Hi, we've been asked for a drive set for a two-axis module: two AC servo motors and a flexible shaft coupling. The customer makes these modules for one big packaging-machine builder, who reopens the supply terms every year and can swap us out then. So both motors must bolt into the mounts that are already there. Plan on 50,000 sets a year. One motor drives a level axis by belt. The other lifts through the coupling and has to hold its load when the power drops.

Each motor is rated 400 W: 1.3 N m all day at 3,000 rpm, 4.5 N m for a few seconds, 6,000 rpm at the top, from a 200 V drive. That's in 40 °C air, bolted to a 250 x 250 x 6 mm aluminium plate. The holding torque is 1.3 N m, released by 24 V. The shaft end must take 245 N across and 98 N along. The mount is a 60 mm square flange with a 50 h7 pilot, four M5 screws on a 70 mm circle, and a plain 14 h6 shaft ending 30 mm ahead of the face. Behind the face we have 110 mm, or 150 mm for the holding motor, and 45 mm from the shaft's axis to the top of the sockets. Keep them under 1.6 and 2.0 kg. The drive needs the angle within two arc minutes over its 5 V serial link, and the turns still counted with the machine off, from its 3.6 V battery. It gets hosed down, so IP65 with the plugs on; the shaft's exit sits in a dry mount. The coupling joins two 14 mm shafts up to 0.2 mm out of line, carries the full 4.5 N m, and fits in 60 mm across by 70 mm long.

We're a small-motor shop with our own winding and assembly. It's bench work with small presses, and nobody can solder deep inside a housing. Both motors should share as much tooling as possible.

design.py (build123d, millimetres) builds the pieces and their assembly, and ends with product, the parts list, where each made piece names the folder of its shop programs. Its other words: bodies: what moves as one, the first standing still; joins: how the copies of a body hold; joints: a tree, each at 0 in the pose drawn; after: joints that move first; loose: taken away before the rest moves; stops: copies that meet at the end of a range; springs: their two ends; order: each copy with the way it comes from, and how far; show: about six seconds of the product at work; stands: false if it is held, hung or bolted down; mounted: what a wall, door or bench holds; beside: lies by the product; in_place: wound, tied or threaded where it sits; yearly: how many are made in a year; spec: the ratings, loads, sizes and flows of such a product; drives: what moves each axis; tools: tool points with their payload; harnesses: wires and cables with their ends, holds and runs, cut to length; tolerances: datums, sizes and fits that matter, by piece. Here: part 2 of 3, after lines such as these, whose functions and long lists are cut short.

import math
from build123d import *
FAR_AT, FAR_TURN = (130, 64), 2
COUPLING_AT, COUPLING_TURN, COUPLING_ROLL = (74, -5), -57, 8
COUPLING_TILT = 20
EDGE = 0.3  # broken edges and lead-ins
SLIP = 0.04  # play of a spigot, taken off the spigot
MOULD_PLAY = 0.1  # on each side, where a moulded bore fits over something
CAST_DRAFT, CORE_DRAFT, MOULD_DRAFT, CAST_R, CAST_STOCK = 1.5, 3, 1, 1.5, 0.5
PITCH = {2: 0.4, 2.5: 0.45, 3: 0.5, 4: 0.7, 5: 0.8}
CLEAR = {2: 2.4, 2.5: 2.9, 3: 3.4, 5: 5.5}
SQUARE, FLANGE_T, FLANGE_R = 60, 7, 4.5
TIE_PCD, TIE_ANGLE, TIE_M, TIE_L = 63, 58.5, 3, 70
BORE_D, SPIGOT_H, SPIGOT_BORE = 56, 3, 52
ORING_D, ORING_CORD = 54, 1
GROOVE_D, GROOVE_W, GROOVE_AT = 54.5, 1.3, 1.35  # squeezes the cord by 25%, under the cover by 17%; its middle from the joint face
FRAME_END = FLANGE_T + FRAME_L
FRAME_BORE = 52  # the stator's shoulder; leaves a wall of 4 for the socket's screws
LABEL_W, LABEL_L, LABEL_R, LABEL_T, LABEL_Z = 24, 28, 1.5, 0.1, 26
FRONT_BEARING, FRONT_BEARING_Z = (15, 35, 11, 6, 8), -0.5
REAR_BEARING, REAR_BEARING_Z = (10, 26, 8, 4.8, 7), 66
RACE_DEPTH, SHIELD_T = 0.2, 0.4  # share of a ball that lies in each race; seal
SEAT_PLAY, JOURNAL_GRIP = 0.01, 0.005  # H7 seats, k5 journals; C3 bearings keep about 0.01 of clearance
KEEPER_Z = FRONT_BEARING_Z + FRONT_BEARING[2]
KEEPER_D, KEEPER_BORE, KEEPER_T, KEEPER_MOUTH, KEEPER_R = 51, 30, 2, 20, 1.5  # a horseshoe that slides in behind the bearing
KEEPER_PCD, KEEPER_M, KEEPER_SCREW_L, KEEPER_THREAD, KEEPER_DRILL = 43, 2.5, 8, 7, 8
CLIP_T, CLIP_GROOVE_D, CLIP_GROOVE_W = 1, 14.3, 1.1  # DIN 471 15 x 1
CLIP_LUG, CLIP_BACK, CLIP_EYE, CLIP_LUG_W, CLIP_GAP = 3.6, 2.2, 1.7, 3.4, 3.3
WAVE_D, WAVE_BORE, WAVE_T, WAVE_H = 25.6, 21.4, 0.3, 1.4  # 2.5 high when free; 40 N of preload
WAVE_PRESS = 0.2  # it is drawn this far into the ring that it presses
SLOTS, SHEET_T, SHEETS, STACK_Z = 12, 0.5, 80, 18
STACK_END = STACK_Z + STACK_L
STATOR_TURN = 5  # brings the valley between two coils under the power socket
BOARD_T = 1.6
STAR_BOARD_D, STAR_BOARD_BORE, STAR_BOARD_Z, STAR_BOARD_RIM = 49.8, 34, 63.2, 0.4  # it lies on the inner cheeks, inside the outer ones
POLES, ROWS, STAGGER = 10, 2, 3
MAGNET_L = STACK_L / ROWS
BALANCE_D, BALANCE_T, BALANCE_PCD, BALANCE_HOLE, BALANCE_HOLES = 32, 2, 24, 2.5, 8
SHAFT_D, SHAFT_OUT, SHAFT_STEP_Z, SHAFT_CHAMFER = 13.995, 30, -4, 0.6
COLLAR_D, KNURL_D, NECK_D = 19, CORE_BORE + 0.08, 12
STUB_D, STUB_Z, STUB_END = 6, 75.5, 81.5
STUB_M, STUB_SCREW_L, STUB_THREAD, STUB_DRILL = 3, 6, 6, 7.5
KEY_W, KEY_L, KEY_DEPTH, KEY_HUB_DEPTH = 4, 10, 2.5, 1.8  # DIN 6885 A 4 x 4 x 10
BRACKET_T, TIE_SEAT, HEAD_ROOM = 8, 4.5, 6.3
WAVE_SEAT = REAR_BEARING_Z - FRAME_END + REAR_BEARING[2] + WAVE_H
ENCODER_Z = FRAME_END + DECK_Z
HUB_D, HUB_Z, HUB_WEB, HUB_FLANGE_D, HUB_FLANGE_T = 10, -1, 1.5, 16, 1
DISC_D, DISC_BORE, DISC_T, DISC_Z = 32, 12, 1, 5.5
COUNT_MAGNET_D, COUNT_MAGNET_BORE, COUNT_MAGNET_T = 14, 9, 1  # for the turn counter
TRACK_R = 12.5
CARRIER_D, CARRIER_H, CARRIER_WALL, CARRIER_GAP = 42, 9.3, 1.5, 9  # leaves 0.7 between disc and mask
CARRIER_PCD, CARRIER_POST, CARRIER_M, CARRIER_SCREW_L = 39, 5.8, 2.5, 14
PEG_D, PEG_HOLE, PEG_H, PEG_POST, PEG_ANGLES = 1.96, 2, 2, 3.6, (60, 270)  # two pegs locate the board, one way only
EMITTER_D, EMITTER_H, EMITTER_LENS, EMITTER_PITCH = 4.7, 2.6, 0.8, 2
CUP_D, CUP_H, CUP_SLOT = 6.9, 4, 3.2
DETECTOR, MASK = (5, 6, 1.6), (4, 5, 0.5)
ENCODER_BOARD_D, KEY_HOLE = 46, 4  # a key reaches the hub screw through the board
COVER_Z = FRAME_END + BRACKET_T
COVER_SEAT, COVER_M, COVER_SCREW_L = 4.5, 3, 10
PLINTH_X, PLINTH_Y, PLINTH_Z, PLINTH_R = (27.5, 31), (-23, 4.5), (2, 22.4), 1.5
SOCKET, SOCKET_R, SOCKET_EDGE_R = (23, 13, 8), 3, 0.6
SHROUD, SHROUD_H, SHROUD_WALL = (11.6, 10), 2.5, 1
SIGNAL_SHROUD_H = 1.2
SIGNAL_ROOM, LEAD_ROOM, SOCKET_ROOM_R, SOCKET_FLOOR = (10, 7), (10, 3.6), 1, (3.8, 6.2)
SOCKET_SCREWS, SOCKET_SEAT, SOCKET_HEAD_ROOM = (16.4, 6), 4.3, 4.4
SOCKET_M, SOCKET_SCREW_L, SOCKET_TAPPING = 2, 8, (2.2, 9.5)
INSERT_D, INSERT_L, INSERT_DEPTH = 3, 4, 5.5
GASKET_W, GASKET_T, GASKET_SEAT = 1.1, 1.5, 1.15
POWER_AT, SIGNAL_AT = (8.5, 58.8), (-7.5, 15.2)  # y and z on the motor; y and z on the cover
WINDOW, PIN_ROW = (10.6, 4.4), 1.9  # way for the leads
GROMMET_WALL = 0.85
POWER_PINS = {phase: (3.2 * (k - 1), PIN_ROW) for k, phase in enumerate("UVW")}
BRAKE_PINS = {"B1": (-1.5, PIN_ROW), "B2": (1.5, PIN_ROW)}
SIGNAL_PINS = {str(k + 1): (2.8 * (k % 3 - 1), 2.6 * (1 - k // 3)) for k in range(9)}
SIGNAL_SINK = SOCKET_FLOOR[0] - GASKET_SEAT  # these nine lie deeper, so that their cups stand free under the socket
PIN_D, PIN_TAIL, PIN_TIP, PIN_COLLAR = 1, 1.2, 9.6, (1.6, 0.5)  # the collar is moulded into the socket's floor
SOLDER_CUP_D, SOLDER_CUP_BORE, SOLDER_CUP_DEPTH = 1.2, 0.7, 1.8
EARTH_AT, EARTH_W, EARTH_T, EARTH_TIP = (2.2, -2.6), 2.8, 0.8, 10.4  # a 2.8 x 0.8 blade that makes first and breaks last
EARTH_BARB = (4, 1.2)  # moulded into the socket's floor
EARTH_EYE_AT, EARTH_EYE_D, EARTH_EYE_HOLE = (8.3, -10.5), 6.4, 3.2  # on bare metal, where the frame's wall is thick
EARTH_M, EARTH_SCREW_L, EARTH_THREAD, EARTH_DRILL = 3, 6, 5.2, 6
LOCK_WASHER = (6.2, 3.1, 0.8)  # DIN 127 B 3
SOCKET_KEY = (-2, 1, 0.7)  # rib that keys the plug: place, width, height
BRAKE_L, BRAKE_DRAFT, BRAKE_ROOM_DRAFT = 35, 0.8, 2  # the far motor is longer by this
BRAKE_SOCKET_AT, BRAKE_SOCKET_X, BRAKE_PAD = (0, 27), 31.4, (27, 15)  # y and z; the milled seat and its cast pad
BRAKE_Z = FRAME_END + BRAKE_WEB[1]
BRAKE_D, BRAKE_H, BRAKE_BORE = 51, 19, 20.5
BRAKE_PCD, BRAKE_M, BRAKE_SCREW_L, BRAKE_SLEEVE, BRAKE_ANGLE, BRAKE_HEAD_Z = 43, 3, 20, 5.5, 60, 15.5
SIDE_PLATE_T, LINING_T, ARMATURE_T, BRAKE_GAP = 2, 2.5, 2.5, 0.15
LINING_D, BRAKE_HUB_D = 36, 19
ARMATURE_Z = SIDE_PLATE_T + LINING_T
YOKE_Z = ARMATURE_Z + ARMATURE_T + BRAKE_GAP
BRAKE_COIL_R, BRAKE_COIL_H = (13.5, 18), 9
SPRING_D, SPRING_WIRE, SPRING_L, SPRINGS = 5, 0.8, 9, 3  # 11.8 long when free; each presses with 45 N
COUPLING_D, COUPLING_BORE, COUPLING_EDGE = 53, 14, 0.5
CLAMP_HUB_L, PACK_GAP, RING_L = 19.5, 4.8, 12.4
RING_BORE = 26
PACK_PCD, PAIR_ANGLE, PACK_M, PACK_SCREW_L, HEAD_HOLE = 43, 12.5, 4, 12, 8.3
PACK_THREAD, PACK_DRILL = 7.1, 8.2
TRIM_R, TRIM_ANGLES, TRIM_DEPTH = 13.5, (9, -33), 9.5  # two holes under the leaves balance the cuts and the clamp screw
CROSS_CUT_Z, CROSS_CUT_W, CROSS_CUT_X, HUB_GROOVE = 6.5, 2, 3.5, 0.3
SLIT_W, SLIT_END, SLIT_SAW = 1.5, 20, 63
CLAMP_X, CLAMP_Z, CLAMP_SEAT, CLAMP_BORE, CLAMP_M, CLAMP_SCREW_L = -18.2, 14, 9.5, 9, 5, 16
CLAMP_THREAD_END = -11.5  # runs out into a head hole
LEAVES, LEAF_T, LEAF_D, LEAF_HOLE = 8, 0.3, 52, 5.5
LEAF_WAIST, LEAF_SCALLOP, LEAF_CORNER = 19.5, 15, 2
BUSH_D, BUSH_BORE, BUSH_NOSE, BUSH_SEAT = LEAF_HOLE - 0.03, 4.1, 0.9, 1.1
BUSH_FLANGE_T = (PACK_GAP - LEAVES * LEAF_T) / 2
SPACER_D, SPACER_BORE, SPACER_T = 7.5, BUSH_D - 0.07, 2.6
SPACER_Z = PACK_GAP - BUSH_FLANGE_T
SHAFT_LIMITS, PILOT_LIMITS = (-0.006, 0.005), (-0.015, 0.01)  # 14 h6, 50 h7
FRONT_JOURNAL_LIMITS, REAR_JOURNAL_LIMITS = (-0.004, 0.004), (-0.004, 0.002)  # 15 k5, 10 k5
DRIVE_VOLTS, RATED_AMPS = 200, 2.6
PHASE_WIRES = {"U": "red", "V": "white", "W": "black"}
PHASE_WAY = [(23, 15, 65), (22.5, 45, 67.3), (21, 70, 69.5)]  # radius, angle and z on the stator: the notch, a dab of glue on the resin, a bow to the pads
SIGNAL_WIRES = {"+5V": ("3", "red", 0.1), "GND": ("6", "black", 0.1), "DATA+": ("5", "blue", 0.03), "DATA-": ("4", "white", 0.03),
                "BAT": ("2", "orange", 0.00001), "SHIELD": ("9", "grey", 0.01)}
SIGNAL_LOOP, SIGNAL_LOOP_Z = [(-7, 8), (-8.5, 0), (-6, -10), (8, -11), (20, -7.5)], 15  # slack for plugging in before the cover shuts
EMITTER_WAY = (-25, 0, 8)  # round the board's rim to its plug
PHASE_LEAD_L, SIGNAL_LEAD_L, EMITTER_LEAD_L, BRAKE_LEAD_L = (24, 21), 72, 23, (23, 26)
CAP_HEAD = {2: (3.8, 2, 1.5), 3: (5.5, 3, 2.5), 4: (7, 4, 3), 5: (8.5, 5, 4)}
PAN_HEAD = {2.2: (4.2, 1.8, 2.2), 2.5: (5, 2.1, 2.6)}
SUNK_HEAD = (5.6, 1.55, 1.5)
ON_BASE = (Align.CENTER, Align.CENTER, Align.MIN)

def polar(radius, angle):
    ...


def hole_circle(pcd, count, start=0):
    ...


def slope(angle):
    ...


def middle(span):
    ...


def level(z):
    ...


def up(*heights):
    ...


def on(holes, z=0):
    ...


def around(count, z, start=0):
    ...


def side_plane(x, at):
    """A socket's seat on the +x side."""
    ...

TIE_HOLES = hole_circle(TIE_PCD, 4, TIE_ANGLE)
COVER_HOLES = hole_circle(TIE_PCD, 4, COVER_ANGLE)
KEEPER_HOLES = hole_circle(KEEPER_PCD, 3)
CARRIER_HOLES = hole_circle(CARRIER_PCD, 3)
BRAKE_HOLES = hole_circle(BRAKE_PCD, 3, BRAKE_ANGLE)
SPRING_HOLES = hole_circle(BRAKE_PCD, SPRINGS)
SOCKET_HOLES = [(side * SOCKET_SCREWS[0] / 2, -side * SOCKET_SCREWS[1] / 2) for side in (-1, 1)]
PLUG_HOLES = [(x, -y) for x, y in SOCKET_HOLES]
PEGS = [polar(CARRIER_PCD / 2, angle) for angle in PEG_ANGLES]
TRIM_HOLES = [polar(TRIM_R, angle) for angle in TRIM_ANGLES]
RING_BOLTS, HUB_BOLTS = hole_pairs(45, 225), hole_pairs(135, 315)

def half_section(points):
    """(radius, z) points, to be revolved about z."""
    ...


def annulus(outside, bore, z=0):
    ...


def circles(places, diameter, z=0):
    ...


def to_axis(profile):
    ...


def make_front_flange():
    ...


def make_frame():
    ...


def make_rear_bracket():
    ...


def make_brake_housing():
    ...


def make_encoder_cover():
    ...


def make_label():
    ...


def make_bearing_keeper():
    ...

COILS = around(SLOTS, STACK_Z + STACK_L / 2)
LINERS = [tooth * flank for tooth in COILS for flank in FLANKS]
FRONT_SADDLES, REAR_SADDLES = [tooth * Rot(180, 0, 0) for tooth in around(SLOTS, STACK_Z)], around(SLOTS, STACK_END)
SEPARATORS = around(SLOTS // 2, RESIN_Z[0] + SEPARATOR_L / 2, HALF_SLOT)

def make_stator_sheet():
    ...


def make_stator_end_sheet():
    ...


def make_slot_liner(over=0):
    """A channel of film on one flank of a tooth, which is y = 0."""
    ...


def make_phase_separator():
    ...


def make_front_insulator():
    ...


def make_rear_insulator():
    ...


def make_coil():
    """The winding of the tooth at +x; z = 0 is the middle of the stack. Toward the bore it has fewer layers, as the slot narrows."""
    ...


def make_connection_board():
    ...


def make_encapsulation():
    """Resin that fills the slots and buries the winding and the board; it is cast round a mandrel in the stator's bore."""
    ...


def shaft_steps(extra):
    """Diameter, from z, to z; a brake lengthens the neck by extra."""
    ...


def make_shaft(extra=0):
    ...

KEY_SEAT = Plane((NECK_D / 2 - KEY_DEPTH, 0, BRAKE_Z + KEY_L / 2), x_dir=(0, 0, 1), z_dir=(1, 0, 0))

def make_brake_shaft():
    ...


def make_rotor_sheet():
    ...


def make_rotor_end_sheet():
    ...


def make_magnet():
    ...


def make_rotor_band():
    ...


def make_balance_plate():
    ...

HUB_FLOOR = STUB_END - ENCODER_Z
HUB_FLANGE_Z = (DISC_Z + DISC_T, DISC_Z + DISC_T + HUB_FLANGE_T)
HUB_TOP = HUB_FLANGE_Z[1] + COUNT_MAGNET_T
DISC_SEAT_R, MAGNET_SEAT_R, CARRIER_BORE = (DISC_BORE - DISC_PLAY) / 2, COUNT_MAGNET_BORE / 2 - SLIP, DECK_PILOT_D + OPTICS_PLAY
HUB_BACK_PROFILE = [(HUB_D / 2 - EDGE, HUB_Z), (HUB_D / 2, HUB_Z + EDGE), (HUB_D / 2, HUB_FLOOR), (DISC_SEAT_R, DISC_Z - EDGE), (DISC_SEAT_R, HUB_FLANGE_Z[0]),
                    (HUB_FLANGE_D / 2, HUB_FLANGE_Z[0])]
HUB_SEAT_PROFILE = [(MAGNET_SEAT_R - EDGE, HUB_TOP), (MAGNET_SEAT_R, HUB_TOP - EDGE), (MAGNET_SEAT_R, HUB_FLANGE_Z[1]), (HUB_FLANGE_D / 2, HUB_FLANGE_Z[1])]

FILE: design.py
HUB_BORE_PROFILE = [(STUB_D / 2 + EDGE, HUB_Z), (STUB_D / 2, HUB_Z + EDGE), (STUB_D / 2, HUB_FLOOR), (CLEAR[STUB_M] / 2, HUB_FLOOR)]
HUB_HEAD_PROFILE = [(HEAD_ROOM / 2, HUB_TOP), (HEAD_ROOM / 2, HUB_FLOOR + HUB_WEB), (CLEAR[STUB_M] / 2, HUB_FLOOR + HUB_WEB)]


def make_encoder_hub():
    with BuildPart() as hub:
        revolve(half_section([*HUB_BACK_PROFILE, *HUB_SEAT_PROFILE[::-1], *HUB_HEAD_PROFILE, *HUB_BORE_PROFILE[::-1]]), Axis.Z)
    return hub.part


def make_code_disc():
    with BuildPart() as disc:
        extrude(annulus(DISC_D, DISC_BORE), amount=DISC_T)
        chamfer(disc.edges().filter_by(GeomType.CIRCLE), EDGE / 2)
    return disc.part


def make_count_magnet():
    with BuildPart() as magnet:
        extrude(annulus(COUNT_MAGNET_D, COUNT_MAGNET_BORE), amount=COUNT_MAGNET_T)
    return magnet.part


def make_encoder_carrier(bore=CARRIER_BORE):
    r, lean = CARRIER_D / 2, CARRIER_H * slope(MOULD_DRAFT)
    with BuildPart() as carrier:
        revolve(half_section([(CARRIER_BORE / 2 + EDGE, 0), (r, 0), (r - lean, CARRIER_H), (r - CARRIER_WALL, CARRIER_H), (r - CARRIER_WALL - lean, CARRIER_WALL),
                              (bore / 2, CARRIER_WALL), (bore / 2, EDGE + (CARRIER_BORE - bore) / 2)]), Axis.Z)
        with BuildSketch(level(CARRIER_H)):  # gap for the emitter's leads
            with Locations((-r, 0)):
                Rectangle(CARRIER_GAP, CARRIER_GAP)
        extrude(amount=CARRIER_WALL - CARRIER_H, taper=MOULD_DRAFT, mode=Mode.SUBTRACT)
        extrude(circles(CARRIER_HOLES, CARRIER_POST), amount=CARRIER_H, taper=MOULD_DRAFT)
        extrude(circles(CARRIER_HOLES, CLEAR[CARRIER_M], CARRIER_H), amount=-CARRIER_H, taper=0.6, mode=Mode.SUBTRACT)
        extrude(circles(PEGS, PEG_POST), amount=CARRIER_H, taper=MOULD_DRAFT)
        extrude(circles(PEGS, PEG_D, CARRIER_H), amount=PEG_H)
        chamfer(carrier.edges().group_by(Axis.Z)[-1], EDGE)
        with BuildSketch(level(CARRIER_WALL)):  # the emitter's cup
            with Locations((-TRACK_R, 0)):
                Circle(CUP_D / 2)
                Circle(EMITTER_D / 2 + MOULD_PLAY, mode=Mode.SUBTRACT)
                Rectangle(CUP_D, CUP_SLOT, align=(Align.MAX, Align.CENTER), mode=Mode.SUBTRACT)
        extrude(amount=CUP_H - CARRIER_WALL)
    return carrier.part


def make_emitter():
    with BuildPart() as emitter:
        Cylinder(EMITTER_D / 2, EMITTER_H, align=ON_BASE)
        with BuildSketch(Plane.XZ):
            with BuildLine():
                lens = TangentArc((0, EMITTER_H + EMITTER_LENS), (EMITTER_D / 2 - EDGE, EMITTER_H), tangent=(1, 0))
                Polyline(lens @ 1, (0, EMITTER_H), lens @ 0)
            make_face()
        revolve(axis=Axis.Z)
    return emitter.part


def make_detector():
    with BuildPart() as detector:
        Box(*DETECTOR, align=ON_BASE)
    return detector.part


def make_mask():
    with BuildPart() as mask:
        Box(*MASK, align=ON_BASE)
    return mask.part


def make_encoder_board():
    with BuildPart() as board:
        Cylinder(ENCODER_BOARD_D / 2, BOARD_T, align=ON_BASE)
        with Locations(*CARRIER_HOLES):
            Hole((CARRIER_M + 0.2) / 2)
        with Locations(*PEGS):
            Hole(PEG_HOLE / 2)
        Hole(KEY_HOLE / 2)
    return board.part


# ================================================================ sockets
def room_outline(signal, margin=0):
    """The room under a socket that its gasket shuts in."""
    with BuildSketch() as outline:
        with Locations((0, 0 if signal else PIN_ROW)):
            RectangleRounded(*[size + 2 * margin for size in (SIGNAL_ROOM if signal else LEAD_ROOM)], SOCKET_ROOM_R + margin)
    return outline.sketch


def socket_housing(contacts, signal=False):
    top = SOCKET[2] + (SIGNAL_SHROUD_H if signal else SHROUD_H)
    floor = SOCKET_FLOOR[1] - (SIGNAL_SINK if signal else 0)
    mouth = [size - 2 * SHROUD_WALL for size in SHROUD]
    with BuildPart() as housing:
        with BuildSketch():
            RectangleRounded(*SOCKET[:2], SOCKET_R)
        extrude(amount=SOCKET[2], taper=MOULD_DRAFT)
        fillet(housing.faces().sort_by(Axis.Z)[-1].edges(), SOCKET_EDGE_R)
        with BuildSketch(level(SOCKET[2])):
            RectangleRounded(*SHROUD, SOCKET_ROOM_R + SHROUD_WALL)
        extrude(amount=top - SOCKET[2], taper=MOULD_DRAFT)
        with BuildSketch(level(top)):
            RectangleRounded(*mouth, SOCKET_ROOM_R)
        extrude(amount=floor - top, taper=MOULD_DRAFT, mode=Mode.SUBTRACT)
        with BuildSketch(level(floor)):
            with Locations((SOCKET_KEY[0], -mouth[1] / 2)):
                Rectangle(SOCKET_KEY[1], 2 * SOCKET_KEY[2])
        extrude(amount=top - floor, taper=MOULD_DRAFT)
        if not signal:
            extrude(room_outline(signal), amount=SOCKET_FLOOR[0], taper=MOULD_DRAFT, mode=Mode.SUBTRACT)
        extrude(room_outline(signal, GASKET_W + EDGE), amount=GASKET_SEAT, mode=Mode.SUBTRACT)
        extrude(circles(SOCKET_HOLES, CLEAR[SOCKET_M]), amount=SOCKET_SEAT, taper=MOULD_DRAFT, mode=Mode.SUBTRACT)
        extrude(circles(SOCKET_HOLES, SOCKET_HEAD_ROOM, SOCKET[2]), amount=SOCKET_SEAT - SOCKET[2], taper=MOULD_DRAFT / 2, mode=Mode.SUBTRACT)
        extrude(circles(PLUG_HOLES, INSERT_D, SOCKET[2]), amount=-INSERT_DEPTH, mode=Mode.SUBTRACT)
        add(contacts, mode=Mode.SUBTRACT)
    return housing.part


def contact_set(pins, z=0):
    """The contacts as they stand in the mould, which keeps the melt out of their cups."""
    with BuildPart() as pin:
        revolve(to_axis(CONTACT_PROFILE), Axis.Z)
    return [place * pin.part for place in on(pins.values(), z)]


def make_power_socket():
    return socket_housing([*contact_set(POWER_PINS), make_earth_pin()])


def make_encoder_socket():
    return socket_housing(contact_set(SIGNAL_PINS, -SIGNAL_SINK), signal=True)


def make_brake_socket():
    return socket_housing(contact_set(BRAKE_PINS))


def make_socket_gasket():
    with BuildPart() as gasket:
        extrude(room_outline(True, GASKET_W), amount=GASKET_T)
        extrude(room_outline(True), amount=GASKET_T, mode=Mode.SUBTRACT)
    return gasket.part


def window_grommet(seat_x, seat_y, bore):
    """The gasket of a socket on a metal wall, with a sleeve that lines the leads' window right down to the housing's bore."""
    with BuildPart() as grommet:
        extrude(room_outline(False, GASKET_W), amount=GASKET_T)
        extrude(level(GROMMET_WALL) * room_outline(False), amount=GASKET_T, mode=Mode.SUBTRACT)
        with BuildSketch():
            with Locations((0, PIN_ROW)):
                SlotOverall(*WINDOW)
        extrude(amount=-SQUARE / 4)
        with BuildSketch():
            with Locations((0, PIN_ROW)):
                SlotOverall(*[size - 2 * GROMMET_WALL for size in WINDOW])
        extrude(amount=SQUARE / 4, both=True, mode=Mode.SUBTRACT)
        with Locations((-seat_y, 0, -seat_x)):
            Cylinder(bore / 2, SOCKET[1], rotation=(90, 0, 0), mode=Mode.SUBTRACT)
    return grommet.part


def make_lead_grommet():
    return window_grommet(SQUARE / 2, POWER_AT[0], FRAME_BORE)


def make_brake_grommet():
    return window_grommet(BRAKE_SOCKET_X, BRAKE_SOCKET_AT[0], SPIGOT_BORE)


COLLAR_Z = [middle(SOCKET_FLOOR) + side * PIN_COLLAR[1] / 2 for side in (-1, 1)]
CONTACT_PROFILE = [(SOLDER_CUP_D / 2, PIN_TAIL), (SOLDER_CUP_D / 2, COLLAR_Z[0]), *[(PIN_COLLAR[0] / 2, z) for z in COLLAR_Z], (PIN_D / 2, COLLAR_Z[1]),
                   (PIN_D / 2, PIN_TIP - EDGE), (PIN_D / 2 - EDGE / 2, PIN_TIP)]
SOLDER_CUP_PROFILE = [(SOLDER_CUP_BORE / 2, PIN_TAIL + SOLDER_CUP_DEPTH), (SOLDER_CUP_BORE / 2, PIN_TAIL)]
EARTH_HEEL = (EARTH_AT[1] - 1.5 * EARTH_T, 2 * EARTH_T)  # y and z of the bend's axis


def make_contact_pin():
    with BuildPart() as pin:
        revolve(to_axis([*SOLDER_CUP_PROFILE, *CONTACT_PROFILE]), Axis.Z)
    return pin.part


def earth_foot():
    """The strap from the bend to the eye."""
    with BuildSketch() as foot:
        with BuildLine():
            FilletPolyline((EARTH_AT[0], EARTH_HEEL[0]), (EARTH_AT[0], EARTH_EYE_AT[1]), EARTH_EYE_AT, radius=EARTH_W)
        trace(line_width=EARTH_W)
        with Locations(EARTH_EYE_AT):
            Circle(EARTH_EYE_D / 2)
    return foot.sketch


def earth_blade():
    """x and z round the blade, from the bend over barbs and tip back to the bend."""
    edge, barb = EARTH_W / 2, EARTH_BARB[0] / 2
    low, high = [middle(SOCKET_FLOOR) + side * EARTH_BARB[1] / 2 for side in (-1, 1)]
    half = [(edge, EARTH_HEEL[1]), (edge, low), (barb, low), (barb, high), (edge, high), (edge, EARTH_TIP - 2 * EDGE), (edge - EDGE, EARTH_TIP)]
    return [(EARTH_AT[0] + x, z) for x, z in half] + [(EARTH_AT[0] - x, z) for x, z in half[::-1]]


def make_earth_pin():
    """Blade, strap and eye in one: moulded into the socket, and screwed to the frame by a screw that does nothing else."""
    with BuildPart() as pin:
        extrude(earth_foot(), amount=EARTH_T, dir=(0, 0, 1))
        revolve(pin.faces().sort_by(Axis.Y)[-1], Axis((0, *EARTH_HEEL), (1, 0, 0)), 90)
        with BuildSketch(Plane.XZ.offset(-EARTH_AT[1])):
            Polygon(*earth_blade(), align=None)
        extrude(amount=EARTH_T / 2, both=True)
        with Locations(EARTH_EYE_AT):
            Hole(EARTH_EYE_HOLE / 2)
    return pin.part


# ================================================================ brake, z from its mounting face
def make_brake_yoke():
    with BuildPart() as yoke:
        extrude(annulus(BRAKE_D, BRAKE_BORE, YOKE_Z), amount=BRAKE_H - YOKE_Z)
        chamfer(yoke.edges().group_by(Axis.Z)[-1], EDGE)
        extrude(annulus(2 * BRAKE_COIL_R[1], 2 * BRAKE_COIL_R[0], YOKE_Z), amount=BRAKE_COIL_H, mode=Mode.SUBTRACT)
        extrude(circles(SPRING_HOLES, SPRING_D + 0.4, YOKE_Z), amount=SPRING_L - BRAKE_GAP, mode=Mode.SUBTRACT)
        with Locations(*[(x, y, BRAKE_H) for x, y in BRAKE_HOLES]):
            CounterBoreHole(CLEAR[BRAKE_M] / 2, HEAD_ROOM / 2, BRAKE_H - BRAKE_HEAD_Z)
    return yoke.part


def make_brake_coil():
    with BuildPart() as coil:
        extrude(annulus(2 * BRAKE_COIL_R[1], 2 * BRAKE_COIL_R[0], YOKE_Z + EDGE), amount=BRAKE_COIL_H - EDGE)
    return coil.part


def make_brake_side_plate():
    with BuildPart() as plate:
        extrude(annulus(BRAKE_D, BRAKE_BORE), amount=SIDE_PLATE_T)
        chamfer(plate.edges().group_by(Axis.Z)[0], EDGE)
        extrude(circles(BRAKE_HOLES, BRAKE_SLEEVE), amount=YOKE_Z)  # sleeves that set the air gap and guide the armature
        extrude(circles(BRAKE_HOLES, CLEAR[BRAKE_M]), amount=YOKE_Z, mode=Mode.SUBTRACT)
    return plate.part


def make_brake_armature():
    with BuildPart() as armature:
        extrude(annulus(BRAKE_D, BRAKE_BORE, ARMATURE_Z), amount=ARMATURE_T)
        extrude(circles(BRAKE_HOLES, BRAKE_SLEEVE + 0.1), amount=YOKE_Z, mode=Mode.SUBTRACT)
    return armature.part


def make_brake_disc():
    with BuildPart() as disc:
        extrude(annulus(BRAKE_HUB_D, NECK_D), amount=KEY_L)
        extrude(annulus(LINING_D, NECK_D, SIDE_PLATE_T), amount=LINING_T)
        Box(NECK_D / 2 + KEY_HUB_DEPTH, KEY_W, KEY_L, align=(Align.MIN, Align.CENTER, Align.MIN), mode=Mode.SUBTRACT)
        chamfer(disc.faces().sort_by(Axis.Z)[0].inner_wires()[0].edges(), 2 * EDGE)  # leads it over shaft and key
    return disc.part


def make_brake_spring():
    with BuildPart() as spring:
        extrude(annulus(SPRING_D, SPRING_D - 2 * SPRING_WIRE), amount=SPRING_L)
    return spring.part


# ================================================================ coupling
SLIT_CENTRE_Z = CROSS_CUT_Z + EDGE + SLIT_SAW / 2
SLIT_CENTRE_X = SLIT_END - math.sqrt((SLIT_SAW / 2) ** 2 - (SLIT_CENTRE_Z - CLAMP_HUB_L) ** 2)


def make_coupling_hub():
    """z = 0 faces the disc pack."""
    across = Plane((CLAMP_X, 0, CLAMP_Z), z_dir=(0, 1, 0))
    with BuildPart() as hub:
        extrude(annulus(COUPLING_D, COUPLING_BORE), amount=CLAMP_HUB_L)
        chamfer(hub.edges().filter_by(GeomType.CIRCLE), COUPLING_EDGE)
        extrude(annulus(COUPLING_D + 1, COUPLING_D - 2 * HUB_GROOVE, CROSS_CUT_Z), amount=CROSS_CUT_W, mode=Mode.SUBTRACT)
        extrude(circles(RING_BOLTS, HEAD_HOLE), amount=CLAMP_HUB_L, mode=Mode.SUBTRACT)
        extrude(circles(RING_BOLTS, HEAD_HOLE + 2 * EDGE, CLAMP_HUB_L), amount=-2 * EDGE, taper=45, mode=Mode.SUBTRACT)
        extrude(circles(HUB_BOLTS, PACK_M), amount=PACK_THREAD, mode=Mode.SUBTRACT)
        extrude(circles(HUB_BOLTS, PACK_M - PITCH[PACK_M]), amount=PACK_DRILL, mode=Mode.SUBTRACT)
        extrude(circles(HUB_BOLTS, LEAF_HOLE), amount=BUSH_SEAT, mode=Mode.SUBTRACT)
        extrude(circles(TRIM_HOLES, HEAD_HOLE), amount=TRIM_DEPTH, mode=Mode.SUBTRACT)
        # the cross cut and the slit free two jaws
        with Locations((CROSS_CUT_X, 0, CROSS_CUT_Z)):
            Box(COUPLING_D, COUPLING_D + 1, CROSS_CUT_W, align=(Align.MAX, Align.CENTER, Align.MIN), mode=Mode.SUBTRACT)
        with BuildSketch(Plane.XZ):
            with Locations((SLIT_CENTRE_X - COUPLING_D / 2, SLIT_CENTRE_Z)):
                SlotCenterToCenter(COUPLING_D, SLIT_SAW)
        extrude(amount=SLIT_W / 2, both=True, mode=Mode.SUBTRACT)
        # the clamp screw's counterbore, clearance hole and thread
        for start, diameter, length in ((CLAMP_SEAT, CLAMP_BORE, COUPLING_D / 2), (0, CLEAR[CLAMP_M], CLAMP_SEAT), (0, CLAMP_M, CLAMP_THREAD_END)):
            with BuildSketch(across.offset(start)):
                Circle(diameter / 2)
            extrude(amount=length, mode=Mode.SUBTRACT)
    return hub.part


def make_coupling_ring():
    with BuildPart() as ring:
        extrude(annulus(COUPLING_D, RING_BORE), amount=RING_L)
        chamfer(ring.edges().filter_by(GeomType.CIRCLE), COUPLING_EDGE)
        extrude(circles(HUB_BOLTS, HEAD_HOLE), amount=RING_L, mode=Mode.SUBTRACT)
        extrude(circles(RING_BOLTS, PACK_M), amount=RING_L, mode=Mode.SUBTRACT)
        for z in (0, RING_L - BUSH_SEAT):
            extrude(circles(RING_BOLTS, LEAF_HOLE, z), amount=BUSH_SEAT, mode=Mode.SUBTRACT)
    return ring.part


def make_disc_leaf():
    with BuildPart() as leaf:
        with BuildSketch() as flat:
            Circle(LEAF_D / 2)
            with PolarLocations(LEAF_WAIST + LEAF_SCALLOP, 4):
                Circle(LEAF_SCALLOP, mode=Mode.SUBTRACT)
            fillet(flat.vertices(), LEAF_CORNER)
            Circle(RING_BORE / 2, mode=Mode.SUBTRACT)
            with Locations(*RING_BOLTS, *HUB_BOLTS):
                Circle(LEAF_HOLE / 2, mode=Mode.SUBTRACT)
        extrude(amount=LEAF_T)
    return leaf.part


BUSH_END = SPACER_Z + SPACER_T - EDGE  # short of the spacer's face, so that the screw clamps the leaves
BUSH_PROFILE = [(BUSH_D / 2 - EDGE / 2, -BUSH_NOSE), (BUSH_D / 2, EDGE - BUSH_NOSE), (BUSH_D / 2, 0), (SPACER_D / 2, 0), (SPACER_D / 2, BUSH_FLANGE_T),
                (BUSH_D / 2, BUSH_FLANGE_T), (BUSH_D / 2, BUSH_END - EDGE), (BUSH_D / 2 - EDGE / 2, BUSH_END)]


def make_disc_bush():
    """z = 0 is the face that it is screwed to; its far end is knurled for the spacer."""
    with BuildPart() as bush:
        revolve(to_axis(BUSH_PROFILE), Axis.Z)
        Hole(BUSH_BORE / 2)
    return bush.part


def make_disc_spacer():
    with BuildPart() as spacer:
        extrude(annulus(SPACER_D, SPACER_BORE), amount=SPACER_T)
    return spacer.part


# ================================================================ shaft protector, z toward the shaft's end
SLEEVE_WALL, SLEEVE_FROM, SLEEVE_ROUND, SLEEVE_ROLL, SLEEVE_OFF = 0.3, 4.6, 26, -8, 60
SLEEVE_ROWS = [(30.6, 17, 15), (35.5, 23, 1.4)]  # z, width, height: it swells at the shaft's end and is pinched flat
RUBBER_W, RUBBER_T, RUBBER_LOOPS = 1.8, 1, [(11, 14), (12.6, -12)]  # z and slant of each turn


def sleeve_sections(inset):
    bore = SHAFT_D / 2 + SLEEVE_WALL
    rows = [(SLEEVE_ROUND, 2 * bore, 2 * bore), *SLEEVE_ROWS]
    sections = []
    for z, wide, high in rows:
        with BuildSketch(level(z - inset * (z == rows[-1][0]))) as section:
            Ellipse(wide / 2 - inset, high / 2 - inset)
        sections.append(section.sketch)
    return sections


def make_shaft_protector():
    with BuildPart() as sleeve:
        loft(sleeve_sections(0), ruled=True)
        loft(sleeve_sections(SLEEVE_WALL), ruled=True, mode=Mode.SUBTRACT)
        extrude(annulus(SHAFT_D + 2 * SLEEVE_WALL, SHAFT_D + SLIP, SLEEVE_FROM), amount=SLEEVE_ROUND - SLEEVE_FROM)
    return sleeve.part


def make_rubber_band():
    bore = SHAFT_D + 2 * SLEEVE_WALL
    with BuildPart() as band:
        extrude(annulus(bore + 2 * RUBBER_T, bore), amount=SLEEVE_ROUND)
        with BuildSketch(Plane.XZ):
            for z, slant in RUBBER_LOOPS:
                with Locations((0, z)):
                    Rectangle(2 * bore, RUBBER_W, rotation=slant)
        extrude(amount=bore, both=True, mode=Mode.INTERSECT)
    return band.part


# ================================================================ standard parts
def make_bearing_inner(bore, outside, wide, ball, balls):
    # the balls and their cage are drawn fast on the inner ring
    pitch = (bore + outside) / 2
    with BuildPart() as ring:
        extrude(annulus(pitch - (1 - 2 * RACE_DEPTH) * ball, bore), amount=wide)
        chamfer(ring.edges().filter_by(GeomType.CIRCLE).group_by(SortBy.RADIUS)[0], EDGE)
        with Locations(*[(x, y, wide / 2) for x, y in hole_circle(pitch, balls, 10)]):
            Sphere(ball / 2)
        extrude(annulus(pitch + ball / 3, pitch - ball / 3, wide / 2), amount=SHIELD_T, both=True)
    return ring.part


def make_bearing_outer(bore, outside, wide, ball, balls):
    """The outer ring with its race and both seals."""
    pitch, between = (bore + outside) / 2, (1 - 2 * RACE_DEPTH) * ball
    with BuildPart() as ring:
        extrude(annulus(outside, pitch + between), amount=wide)
        chamfer(ring.edges().filter_by(GeomType.CIRCLE).group_by(SortBy.RADIUS)[-1], EDGE)
        with Locations((0, 0, wide / 2)):
            Torus(pitch / 2, ball / 2 + SEAT_PLAY, mode=Mode.SUBTRACT)
        for z in (EDGE, wide - EDGE - SHIELD_T):
            extrude(annulus(pitch + ball, pitch - between + EDGE, z), amount=SHIELD_T)
    return ring.part


def make_circlip():
    inner, across = CLIP_GROOVE_D / 2, (CLIP_GAP + CLIP_LUG_W) / 2
    down = math.sqrt((inner + CLIP_LUG - CLIP_EYE) ** 2 - across**2)
    with BuildPart() as clip:
        with BuildSketch():
            with Locations((0, 0.2 * CLIP_BACK)):
                Circle(inner + 0.8 * CLIP_BACK)
            with Locations((-across, -0.6 * inner), (across, -0.6 * inner)):
                Rectangle(CLIP_LUG_W, inner + CLIP_LUG, align=(Align.CENTER, Align.MAX))
            Circle(inner + CLIP_LUG, mode=Mode.INTERSECT)
            Circle(inner, mode=Mode.SUBTRACT)
            Rectangle(CLIP_GAP, inner + 2 * CLIP_LUG, align=(Align.CENTER, Align.MAX), mode=Mode.SUBTRACT)
            with Locations((-across, -down), (across, -down)):
                Circle(CLIP_EYE / 2, mode=Mode.SUBTRACT)
        extrude(amount=CLIP_T)
    return clip.part


def make_wave_washer():
    wave = (WAVE_H + WAVE_PRESS - WAVE_T) / 2
    rims = [Edge.make_spline([(*polar(d / 2, angle), wave + polar(wave, 3 * angle)[0]) for angle in range(0, 360, 10)], periodic=True) for d in (WAVE_BORE, WAVE_D)]
    with BuildPart() as washer:
        extrude(Face.make_surface_from_curves(*rims), amount=WAVE_T, dir=(0, 0, 1))
    return washer.part


def make_o_ring():
    with BuildPart() as ring:
        Torus((ORING_D + ORING_CORD) / 2, ORING_CORD / 2)
    return ring.part


def make_key():
    with BuildPart() as key:
        with BuildSketch():
            SlotOverall(KEY_L, KEY_W)
        extrude(amount=KEY_W)
    return key.part


def make_insert():
    with BuildPart() as insert:
        extrude(annulus(INSERT_D, SOCKET_M), amount=-INSERT_L)
    return insert.part


def make_lock_washer():
    outside, bore, thick = LOCK_WASHER
    with BuildPart() as washer:
        extrude(annulus(outside, bore), amount=thick)
        Box(outside, EDGE, thick, align=(Align.MIN, Align.CENTER, Align.MIN), mode=Mode.SUBTRACT)
    return washer.part


def shank(d, length, point=False):
    return [(0.1 * d, -length), (d / 2, 0.8 * d - length)] if point else [(0.38 * d, -length), (d / 2, 0.12 * d - length)]


def make_cap_screw(d, length):
    head, high, key = CAP_HEAD[d]
    with BuildPart() as screw:
        revolve(to_axis([*shank(d, length), (d / 2, 0), (head / 2, 0), (head / 2, 0.9 * high), (0.45 * head, high)]), Axis.Z)
        with BuildSketch(level(high)):
            RegularPolygon(key / 2, 6, major_radius=False)
        extrude(amount=-0.55 * high, mode=Mode.SUBTRACT)
    return screw.part


def make_pan_screw(d, length, point=False):
    head, high, cross = PAN_HEAD[d]
    with BuildPart() as screw:
        revolve(to_axis([*shank(d, length, point), (d / 2, 0), (head / 2, 0), (head / 2, 0.45 * high), (0.3 * head, high)]), Axis.Z)
        with BuildSketch(level(high)):
            Rectangle(cross, cross / 4)
            Rectangle(cross / 4, cross)
        extrude(amount=-0.55 * high, mode=Mode.SUBTRACT)
    return screw.part


def make_sunk_screw(d, length):
    head, high, key = SUNK_HEAD
    with BuildPart() as screw:
        revolve(to_axis([*shank(d, length), (d / 2, -high), (head / 2, 0)]), Axis.Z)
        with BuildSketch():
            RegularPolygon(key / 2, 6, major_radius=False)
        extrude(amount=-0.7 * high, mode=Mode.SUBTRACT)
    return screw.part

# ================================================================ places
NEAR = Pos(0, 0, SQUARE / 2) * Rot(-90, 0, 0)
FAR = Pos(*FAR_AT) * Rot(0, 0, FAR_TURN) * NEAR
MOTORS = [NEAR, FAR]
STATORS = [motor * Rot(0, 0, STATOR_TURN) for motor in MOTORS]
CORE_PACKS = [motor * Pos(0, 0, STACK_Z + MAGNET_L) * turn for motor in MOTORS for turn in (Rot(0, 0, STAGGER) * Rot(180, 0, 0), Pos())]  # back to back
REARS = [NEAR, FAR * Pos(0, 0, BRAKE_L)]  # the brake moves all that lies behind the frame
BRACKETS = [rear * Pos(0, 0, FRAME_END) for rear in REARS]
DECKS = [rear * Pos(0, 0, ENCODER_Z) for rear in REARS]
COVERS = [rear * Pos(0, 0, COVER_Z) for rear in REARS]
BRAKE_HOUSING, BRAKE = FAR * Pos(0, 0, FRAME_END), FAR * Pos(0, 0, BRAKE_Z)
POWER_SEATS = [motor * side_plane(SQUARE / 2, POWER_AT).location for motor in MOTORS]
SIGNAL_SEATS = [cover * side_plane(PLINTH_X[1], SIGNAL_AT).location for cover in COVERS]
BRAKE_SEAT = BRAKE_HOUSING * side_plane(BRAKE_SOCKET_X, BRAKE_SOCKET_AT).location
SLEEVE = NEAR * Rot(0, 0, SLEEVE_ROLL) * Rot(0, 180, 0)

HALF_COUPLING = RING_L / 2 + PACK_GAP + CLAMP_HUB_L
COUPLING_Z = polar(COUPLING_D / 2, COUPLING_TILT)[0] + polar(HALF_COUPLING - COUPLING_EDGE, COUPLING_TILT)[1]
COUPLING = Pos(*COUPLING_AT, COUPLING_Z) * Rot(0, 0, COUPLING_TURN + 90) * Rot(90 - COUPLING_TILT, 0, 0) * Rot(0, 0, COUPLING_ROLL)
RING_FACES = [COUPLING * flip * Pos(0, 0, RING_L / 2) for flip in (Pos(), Rot(0, 0, 90) * Rot(180, 0, 0))]
HUB_FACES = [face * Pos(0, 0, PACK_GAP) for face in RING_FACES]
# each pack is bolted in turn to the ring and to its hub; z points away from the tapped face
PACK_BOLTS = [place for ring, hub in zip(RING_FACES, HUB_FACES)
              for place in [*[ring * Pos(*at) for at in RING_BOLTS], *[hub * Pos(*at) * Rot(180, 0, 0) for at in HUB_BOLTS]]]


def each(frames, places, piece):
    """A copy at each of the places in each of the frames."""
    return [frame * place * piece for frame in frames for place in places]


if __name__ == "__main__":
    o_ring, contact = make_o_ring(), make_contact_pin()
    assembly = Compound(children=[
        *each(MOTORS, up(0), make_front_flange()),  # Front flange
        *each(MOTORS, up(FLANGE_T), make_frame()),  # Frame
        *each(BRACKETS, up(0), make_rear_bracket()),  # Rear bracket
        *each(COVERS, up(0), make_encoder_cover()),  # Encoder cover
        *each(MOTORS, [Pos(0, -SQUARE / 2, LABEL_Z) * Rot(90, 0, 0)], make_label()),  # Label
        *each(BRACKETS[:1], on(TIE_HOLES, TIE_SEAT), make_cap_screw(TIE_M, TIE_L)),  # Tie screw
        *each(BRACKETS[1:], on(TIE_HOLES, TIE_SEAT), make_cap_screw(TIE_M, TIE_L + BRAKE_L)),  # Long tie screw
        *each(COVERS, on(COVER_HOLES, COVER_SEAT), make_cap_screw(COVER_M, COVER_SCREW_L)),  # Cover screw
        *each(MOTORS, up(FLANGE_T + GROOVE_AT), o_ring),  # Housing seal
        *each(BRACKETS, up(-GROOVE_AT, BRACKET_T + GROOVE_AT), o_ring),  # Housing seal
        *each([BRAKE_HOUSING], up(-GROOVE_AT), o_ring),  # Housing seal

        *each(STATORS, up(*[STACK_Z + k * SHEET_T for k in range(SHEETS - 1)]), make_stator_sheet()),  # Stator sheet
        *each(STATORS, up(STACK_END - SHEET_T), make_stator_end_sheet()),  # Stator end sheet
        *each(STATORS, LINERS, make_slot_liner()),  # Slot liner
        *each(STATORS, FRONT_SADDLES, make_front_insulator()),  # Front insulator
        *each(STATORS, REAR_SADDLES, make_rear_insulator()),  # Rear insulator
        *each(STATORS, COILS, make_coil()),  # Coil
        *each(STATORS, SEPARATORS, make_phase_separator()),  # Phase separator
        *each(STATORS, up(0), make_encapsulation()),  # Encapsulation
        *each(STATORS, up(STAR_BOARD_Z), make_connection_board()),  # Connection board

        NEAR * make_shaft(),  # Shaft-1
        FAR * make_brake_shaft(),  # Brake shaft-1
        *each(CORE_PACKS, up(*[k * SHEET_T for k in range(SHEETS // ROWS - 1)]), make_rotor_sheet()),  # Rotor sheet
        *each(CORE_PACKS, up(MAGNET_L - SHEET_T), make_rotor_end_sheet()),  # Rotor end sheet
        *each(CORE_PACKS, around(POLES, 0), make_magnet()),  # Magnet
        *each(MOTORS, up(STACK_Z), make_rotor_band()),  # Rotor band
        *each(MOTORS, up(STACK_Z - BALANCE_T, STACK_END), make_balance_plate()),  # Balance plate
        *each(MOTORS, up(FRONT_BEARING_Z), make_bearing_inner(*FRONT_BEARING)),  # Front bearing inner
        *each(MOTORS, up(FRONT_BEARING_Z), make_bearing_outer(*FRONT_BEARING)),  # Front bearing outer
        *each(REARS, up(REAR_BEARING_Z), make_bearing_inner(*REAR_BEARING)),  # Rear bearing inner
        *each(REARS, up(REAR_BEARING_Z), make_bearing_outer(*REAR_BEARING)),  # Rear bearing outer
        *each(MOTORS, up(FRONT_BEARING_Z - CLIP_T), make_circlip()),  # Circlip
        *each(MOTORS, up(KEEPER_Z), make_bearing_keeper()),  # Bearing keeper
        *each(MOTORS, on(KEEPER_HOLES, KEEPER_Z + KEEPER_T), make_sunk_screw(KEEPER_M, KEEPER_SCREW_L)),  # Keeper screw
        *each(BRACKETS, up(WAVE_SEAT - WAVE_H - WAVE_PRESS), make_wave_washer()),  # Wave washer
        SLEEVE * make_shaft_protector(),  # Shaft protector-1
        SLEEVE * make_rubber_band(),  # Rubber band-1

        *each(DECKS, up(0), make_encoder_hub()),  # Encoder hub
        *each(DECKS, up(DISC_Z), make_code_disc()),  # Code disc
        *each(DECKS, up(HUB_FLANGE_Z[1]), make_count_magnet()),  # Count magnet
        *each(DECKS, up(HUB_FLOOR + HUB_WEB), make_cap_screw(STUB_M, STUB_SCREW_L)),  # Hub screw
        *each(DECKS, up(0), make_encoder_carrier()),  # Encoder carrier
        *each(DECKS, [Pos(-TRACK_R, 0, CARRIER_WALL)], make_emitter()),  # Emitter
        *each(DECKS, [Pos(-TRACK_R, 0, CARRIER_H - DETECTOR[2] - MASK[2])], make_mask()),  # Mask
        *each(DECKS, [Pos(-TRACK_R, 0, CARRIER_H - DETECTOR[2])], make_detector()),  # Detector
        *each(DECKS, up(CARRIER_H), make_encoder_board()),  # Encoder board
        *each(DECKS, on(CARRIER_HOLES, CARRIER_H + BOARD_T), make_pan_screw(CARRIER_M, CARRIER_SCREW_L)),  # Board screw

        *each(POWER_SEATS, up(0), make_power_socket()),  # Power socket
        *each(SIGNAL_SEATS, up(0), make_encoder_socket()),  # Encoder socket
        BRAKE_SEAT * make_brake_socket(),  # Brake socket-1
        *each(SIGNAL_SEATS, up(0), make_socket_gasket()),  # Socket gasket
        *each(POWER_SEATS, up(0), make_lead_grommet()),  # Lead grommet
        BRAKE_SEAT * make_brake_grommet(),  # Brake grommet-1
        *each(POWER_SEATS, on(POWER_PINS.values()), contact),  # Contact pin
        *each(SIGNAL_SEATS, on(SIGNAL_PINS.values(), -SIGNAL_SINK), contact),  # Contact pin
        *each([BRAKE_SEAT], on(BRAKE_PINS.values()), contact),  # Contact pin
        *each(POWER_SEATS, up(0), make_earth_pin()),  # Earth pin
        *each(POWER_SEATS, on([EARTH_EYE_AT], EARTH_T), make_lock_washer()),  # Earth washer
        *each(POWER_SEATS, on([EARTH_EYE_AT], EARTH_T + LOCK_WASHER[2]), make_cap_screw(EARTH_M, EARTH_SCREW_L)),  # Earth screw
        *each([*POWER_SEATS, BRAKE_SEAT], on(SOCKET_HOLES, SOCKET_SEAT), make_cap_screw(SOCKET_M, SOCKET_SCREW_L)),  # Socket screw
        *each(SIGNAL_SEATS, on(SOCKET_HOLES, SOCKET_SEAT), make_pan_screw(*SOCKET_TAPPING, point=True)),  # Tapping screw
        *each([*POWER_SEATS, BRAKE_SEAT, *SIGNAL_SEATS], on(PLUG_HOLES, SOCKET[2]), make_insert()),  # Plug insert

        BRAKE_HOUSING * make_brake_housing(),  # Brake housing-1
        BRAKE * make_brake_yoke(),  # Brake yoke-1
        BRAKE * make_brake_coil(),  # Brake coil-1
        BRAKE * make_brake_armature(),  # Brake armature-1
        BRAKE * make_brake_disc(),  # Brake disc-1
        BRAKE * make_brake_side_plate(),  # Brake side plate-1
        *each([BRAKE], on(SPRING_HOLES, ARMATURE_Z + ARMATURE_T), make_brake_spring()),  # Brake spring
        *each([BRAKE], on(BRAKE_HOLES, BRAKE_HEAD_Z), make_cap_screw(BRAKE_M, BRAKE_SCREW_L)),  # Brake screw
        FAR * KEY_SEAT.location * make_key(),  # Brake key-1

        COUPLING * Pos(0, 0, -RING_L / 2) * make_coupling_ring(),  # Coupling ring-1
        *each(HUB_FACES, up(0), make_coupling_hub()),  # Coupling hub
        *each(RING_FACES, up(*[BUSH_FLANGE_T + k * LEAF_T for k in range(LEAVES)]), make_disc_leaf()),  # Disc leaf
        *each(PACK_BOLTS, up(0), make_disc_bush()),  # Disc bush
        *each(PACK_BOLTS, up(SPACER_Z), make_disc_spacer()),  # Disc spacer
        *each(PACK_BOLTS, up(SPACER_Z + SPACER_T), make_cap_screw(PACK_M, PACK_SCREW_L)),  # Disc screw
        *each(HUB_FACES, [Pos(CLAMP_X, CLAMP_SEAT, CLAMP_Z) * Rot(-90, 0, 0)], make_cap_screw(CLAMP_M, CLAMP_SCREW_L)),  # Clamp screw
    ])


# ================================================================ product
def copies(name, count, batch=0, skip=0):
    """The names of one motor's (or one pack's) copies of a piece."""
    return [f"{name}-{skip + batch * count + k + 1}" for k in range(count)]


def point(frame, x, y, z):
    return [round(v, 3) for v in (frame * Pos(x, y, z)).position]


def way(frame, x, y, z):
    return [round(v, 6) for v in (frame * Pos(x, y, z)).position - frame.position]


def put(names, frame, direction=(0, 0, 1), travel=30):
    return {"put": [names] if isinstance(names, str) else names, "from": way(frame, *direction), "travel": travel}


def group(name, first, *steps):
    return {"group": name, "steps": [{"put": [first]}, *steps]}


def moulded_round(socket, contacts, seat):
    """The contacts stand in the mould, and the socket is shot round them; then the plug's inserts are melted in."""
    return {"group": socket.lower(), "steps": [{"put": contacts}, put(socket, seat), put(copies("Plug insert", 2, SOCKETS.index(socket)), seat)]}


def stacked(name, sheets, frame):
    """The die presses each blank onto the last, so that the sheets leave it as one pack."""
    return group(name, sheets[0], *[put(sheet, frame, BACK, 2) for sheet in sheets[1:]])


def made(name, material, finish, **more):
    return {name: {"folder": name.lower().replace(" ", "_"), "material": material, "finish": finish, **more}}


def bought(name, sold_as, material, finish, grams, **more):
    return {name: {"bought": sold_as, "material": material, "finish": finish, "grams": grams, **more}}


def fits(*rounds):
    """Radius, z and limits of each round face that is held to size."""
    return {"features": [{"at": [radius, 0, z], "size": limits} for radius, z, limits in rounds]}


def shaft_fits(extra=0):
    end, front, *_, rear, _ = [(size / 2, middle(span)) for size, *span in shaft_steps(extra)]
    return fits((*end, SHAFT_LIMITS), (*front, FRONT_JOURNAL_LIMITS), (*rear, REAR_JOURNAL_LIMITS))


FRONT, BACK = (0, 0, -1), (0, 0, 1)
SIDES, SHAFTS, TIE_SCREWS = ["near", "far"], ["Shaft-1", "Brake shaft-1"], ["Tie screw", "Long tie screw"]
FRONT_BEARING_UNIT, REAR_BEARING_UNIT = "deep-groove ball bearing 6202-2RZ/C3, 15 x 35 x 11", "deep-groove ball bearing 6000-2RZ/C3, 10 x 26 x 8"
BRAKE_UNIT = "spring-applied holding brake 1.3 N m, 24 V 8 W, bore 12, 51 x 19"
BRAKE_PARTS = ["Brake yoke-1", "Brake coil-1", "Brake armature-1", "Brake disc-1", "Brake side plate-1", *copies("Brake spring", SPRINGS)]
SOCKETS = [*copies("Power socket", 2), "Brake socket-1", *copies("Encoder socket", 2)]
POWER_CONTACTS = [copies("Contact pin", len(POWER_PINS), m) for m in range(2)]
SIGNAL_CONTACTS = [copies("Contact pin", len(SIGNAL_PINS), m, 2 * len(POWER_PINS)) for m in range(2)]
BRAKE_CONTACTS = copies("Contact pin", len(BRAKE_PINS), 0, 2 * (len(POWER_PINS) + len(SIGNAL_PINS)))


def stator_pack(m):
    return [*copies("Stator sheet", SHEETS - 1, m), f"Stator end sheet-{m + 1}"]


def rotor_packs(m):
    return {row: [*copies("Rotor sheet", SHEETS // ROWS - 1, row), f"Rotor end sheet-{row + 1}"] for row in range(ROWS * m, ROWS * (m + 1))}


def rotor_core(m):
    return [sheet for pack in rotor_packs(m).values() for sheet in pack]


def rotor_body(m):
    n = m + 1
    return [SHAFTS[m], *rotor_core(m), *copies("Magnet", ROWS * POLES, m), *copies("Balance plate", 2, m),
            *[f"{piece}-{n}" for piece in ("Rotor band", "Front bearing inner", "Rear bearing inner", "Circlip", "Encoder hub", "Code disc", "Count magnet", "Hub screw")]]


def motor_joins(m):
    n, magnets, coils = m + 1, copies("Magnet", ROWS * POLES, m), copies("Coil", SLOTS, m)
    potted = [*copies("Front insulator", SLOTS, m), *copies("Rear insulator", SLOTS, m), *copies("Slot liner", len(LINERS), m), *copies("Phase separator", len(SEPARATORS), m)]
    return [
        *[[sheet, following, "press"] for pack in [stator_pack(m), *rotor_packs(m).values()] for sheet, following in zip(pack, pack[1:])],
        *[[sheet, f"Frame-{n}", "press"] for sheet in stator_pack(m)],  # the frame is shrunk on at 200 C
        *[[piece, f"Encapsulation-{n}", "glue"] for piece in [f"Frame-{n}", f"Connection board-{n}", *coils, *potted]],
        *[[coil, f"Connection board-{n}", "solder"] for coil in coils],
        *[[piece, SHAFTS[m], "press"] for piece in [*rotor_core(m), *copies("Balance plate", 2, m), f"Front bearing inner-{n}", f"Rear bearing inner-{n}"]],
        *[[f"Rotor band-{n}", magnet, "glue"] for magnet in magnets],  # they are glued to the core too, between its ribs
        [f"Code disc-{n}", f"Encoder hub-{n}", "glue"],  # elastic UV glue on the flange; on a spindle, its tracks are centred to 0.003 under a microscope before that is cured
        [f"Count magnet-{n}", f"Encoder hub-{n}", "glue"], [f"Emitter-{n}", f"Encoder carrier-{n}", "glue"],
        [f"Hub screw-{n}", f"Encoder hub-{n}", "glue"],  # locking compound in the thread and under the head
        [f"Mask-{n}", f"Detector-{n}", "glue"], [f"Detector-{n}", f"Encoder board-{n}", "solder"],
        *[[f"Power socket-{n}", pin, "overmould"] for pin in [*POWER_CONTACTS[m], f"Earth pin-{n}"]],
        *[[f"Encoder socket-{n}", pin, "overmould"] for pin in SIGNAL_CONTACTS[m]],
        [f"Label-{n}", f"Frame-{n}", "glue"],
    ]


def brake_order():
    """The brake is built into its housing and wired on the bench; 24 V frees its disc while it goes over the key."""
    return [
        put("Brake key-1", FAR, (1, 0, 0)),
        group("brake housing", "Brake housing-1",
              put("Housing seal-7", FAR, FRONT),
              put(BRAKE_PARTS, FAR, BACK, 60),
              put(copies("Brake screw", 3), FAR, BACK, 50),
              put("Brake grommet-1", BRAKE_SEAT),
              moulded_round("Brake socket-1", BRAKE_CONTACTS, BRAKE_SEAT),
              put("@brake socket-1", BRAKE_SEAT),
              put(copies("Socket screw", 2, 2), BRAKE_SEAT)),
        put("@brake housing", FAR, BACK, 70),
    ]


def stator_order(m):
    """The stator is finished, wired and tested before the rotor comes near it."""
    n, motor, power = m + 1, MOTORS[m], POWER_SEATS[m]
    return [
        stacked(f"stator pack {n}", stator_pack(m), motor),
        moulded_round(f"Power socket-{n}", [*POWER_CONTACTS[m], f"Earth pin-{n}"], power),
        group(f"stator {n}", f"@stator pack {n}",
              put(copies("Front insulator", SLOTS, m), motor, FRONT), put(copies("Rear insulator", SLOTS, m), motor),
              put(copies("Slot liner", len(LINERS), m), motor, BACK, 60),
              {"put": copies("Coil", SLOTS, m), "in_place": "wound"},  # with the chain of segments opened flat
              put(copies("Phase separator", len(SEPARATORS), m), motor, BACK, 60),
              put(f"Connection board-{n}", motor),
              put(f"Frame-{n}", motor, BACK, 70),
              {"put": [f"Encapsulation-{n}"], "in_place": "poured"},
              put(f"Lead grommet-{n}", power),
              put(f"@power socket-{n}", power),
              put(copies("Socket screw", 2, m), power),
              put(f"Earth washer-{n}", power), put(f"Earth screw-{n}", power)),
    ]


def motor_order(m):
    n, motor, signal = m + 1, MOTORS[m], SIGNAL_SEATS[m]
    plates, seals = copies("Balance plate", 2, m), copies("Housing seal", 2, m, 2)
    # Each bearing is pressed on by its inner ring, with the shaft's other end on the anvil.
    # The rear one passes the stator's bore but not the brake's, so it follows the brake where there is one.
    rear_bearing = put([f"Rear bearing inner-{n}", f"Rear bearing outer-{n}"], motor)
    return [
        *[stacked(f"rotor pack {row + 1}", pack, CORE_PACKS[row]) for row, pack in rotor_packs(m).items()],
        group(f"rotor {n}", SHAFTS[m],
              put(plates[0], motor, BACK, 110),
              *[put(names, motor, BACK, 110) for row in rotor_packs(m) for names in (f"@rotor pack {row + 1}", copies("Magnet", POLES, row))],
              put(plates[1], motor, BACK, 70),
              {"put": [f"Rotor band-{n}"], "in_place": "wound"},
              *([rear_bearing] if motor is NEAR else []),
              put([f"Front bearing inner-{n}", f"Front bearing outer-{n}"], motor, FRONT, 50),
              put(f"Circlip-{n}", motor, FRONT, 40)),
        group(f"flange {n}", f"Front flange-{n}", put(f"Housing seal-{n}", motor)),
        *stator_order(m),
        group(f"bracket {n}", f"Rear bracket-{n}", put(f"Wave washer-{n}", motor, FRONT), put(seals[0], motor, FRONT), put(seals[1], motor)),
        # The motor is built up on its rotor. Once the flange is on, the shaft's end stands on the fixture's anvil, gripped against the magnets' pull;
        # a ring only centres the pilot, so that no pressing force passes the front bearing. The housings come down on two guide rods through their tie holes.
        group(f"motor {n}", f"@rotor {n}",
              put(f"@flange {n}", motor, FRONT, 50),
              put(f"Bearing keeper-{n}", motor, (1, 0, 0), 60),
              put(copies("Keeper screw", 3, m), motor, BACK, 120),
              put(f"@stator {n}", motor, BACK, 120),
              *([*brake_order(), rear_bearing] if motor is FAR else []),
              put(f"@bracket {n}", motor),
              put(copies(TIE_SCREWS[m], 4), motor, BACK, 120)),
        put(f"@motor {n}", motor, (0, -1, 0)),
        moulded_round(f"Encoder socket-{n}", SIGNAL_CONTACTS[m], signal),
        group(f"cover {n}", f"Encoder cover-{n}", put(f"Socket gasket-{n}", signal), put(f"@encoder socket-{n}", signal), put(copies("Tapping screw", 2, m), signal)),
        put(f"Encoder carrier-{n}", motor),
        put(f"Emitter-{n}", motor),
        group(f"disc {n}", f"Encoder hub-{n}", put(f"Count magnet-{n}", motor), put(f"Code disc-{n}", motor, FRONT)),
        put(f"@disc {n}", motor),
        put(f"Hub screw-{n}", motor),
        group(f"board {n}", f"Encoder board-{n}", put(f"Detector-{n}", motor, FRONT), put(f"Mask-{n}", motor, FRONT)),
        put(f"@board {n}", motor),
        put(copies("Board screw", 3, m), motor),
        # On the test stand, current locks the rotor; the poles' angle and a table of the disc's errors go into the board's memory.
        put(f"@cover {n}", motor),
        put(copies("Cover screw", 4, m), motor),
        put(f"Label-{n}", motor, (0, -1, 0)),
    ]


def socket_end(socket, seat, pins, z=0):
    """Wires soldered into the cups of these contacts."""
    places = {name: point(seat, *at, PIN_TAIL + z) for name, at in pins.items()}
    centre = [round(sum(values) / len(pins), 3) for values in zip(*places.values())]
    return {"on": socket, "by": "solder", "at": centre, "out": way(seat, *FRONT), "row": way(seat, 1, 0, 0), "pins": places}


def motor_harnesses(m):
    n, motor, deck, side = m + 1, MOTORS[m], DECKS[m], SIDES[m].title()
    notch, dab, bow = [point(STATORS[m], *polar(radius, angle), z) for radius, angle, z in PHASE_WAY]
    # Leads are soldered to a loose socket on the bench. Their free ends, or their plug, go through the window as it is put on.
    phases = {
        "name": f"{side} phases", "after": f"Power socket-{n}",
        "ends": {"socket": socket_end(f"Power socket-{n}", POWER_SEATS[m], POWER_PINS),
                 "board": {"board": f"Connection board-{n}", "ref": "J1", "out": way(motor, *BACK), "after": f"Earth screw-{n}"}},
        "holds": {"dab": {"by": "glue", "on": f"Encapsulation-{n}", "at": dab, "along": way(STATORS[m], *polar(1, PHASE_WAY[1][1] + 90), 0), "after": f"Earth screw-{n}"}},
        "runs": [["socket", PHASE_LEAD_L[0], notch, "dab", PHASE_LEAD_L[1], bow, "board"]],
        "wires": [[phase, f"socket.{phase}", f"board.{k + 1}", f"AWG24 {colour} PTFE 600 V", RATED_AMPS] for k, (phase, colour) in enumerate(PHASE_WIRES.items())],
    }
    emitter = {
        "name": f"{side} emitter", "after": copies("Board screw", 3, m)[-1],
        "ends": {"board": {"board": f"Encoder board-{n}", "ref": "J2"},
                 "led": {"on": f"Emitter-{n}", "by": "lead", "at": point(deck, -TRACK_R - EMITTER_D / 2, 0, CARRIER_WALL + EMITTER_H / 3),
                         "out": way(deck, -1, 0, 0), "row": way(deck, 0, 1, 0), "pitch": EMITTER_PITCH}},
        "runs": [["led", EMITTER_LEAD_L, point(deck, *EMITTER_WAY), "board"]],
        "wires": [["LED_A", "led.1", "board.1", "AWG30 red PTFE", 0.02], ["GND", "led.2", "board.2", "AWG30 black PTFE", 0.02]],
    }
    signals = {
        "name": f"{side} encoder", "after": f"Encoder socket-{n}",
        "ends": {"board": {"board": f"Encoder board-{n}", "ref": "J1", "after": copies("Board screw", 3, m)[-1]},
                 "socket": socket_end(f"Encoder socket-{n}", SIGNAL_SEATS[m], {pin: SIGNAL_PINS[pin] for pin, _, _ in SIGNAL_WIRES.values()}, -SIGNAL_SINK)},
        "runs": [{"via": ["board", SIGNAL_LEAD_L, *[point(deck, x, y, SIGNAL_LOOP_Z) for x, y in SIGNAL_LOOP], "socket"], "cover": "twisted"}],
        "wires": [[net, f"board.{k + 1}", f"socket.{pin}", f"AWG30 {colour} PTFE", amps] for k, (net, (pin, colour, amps)) in enumerate(SIGNAL_WIRES.items())],
    }
    return [phases, emitter, signals]
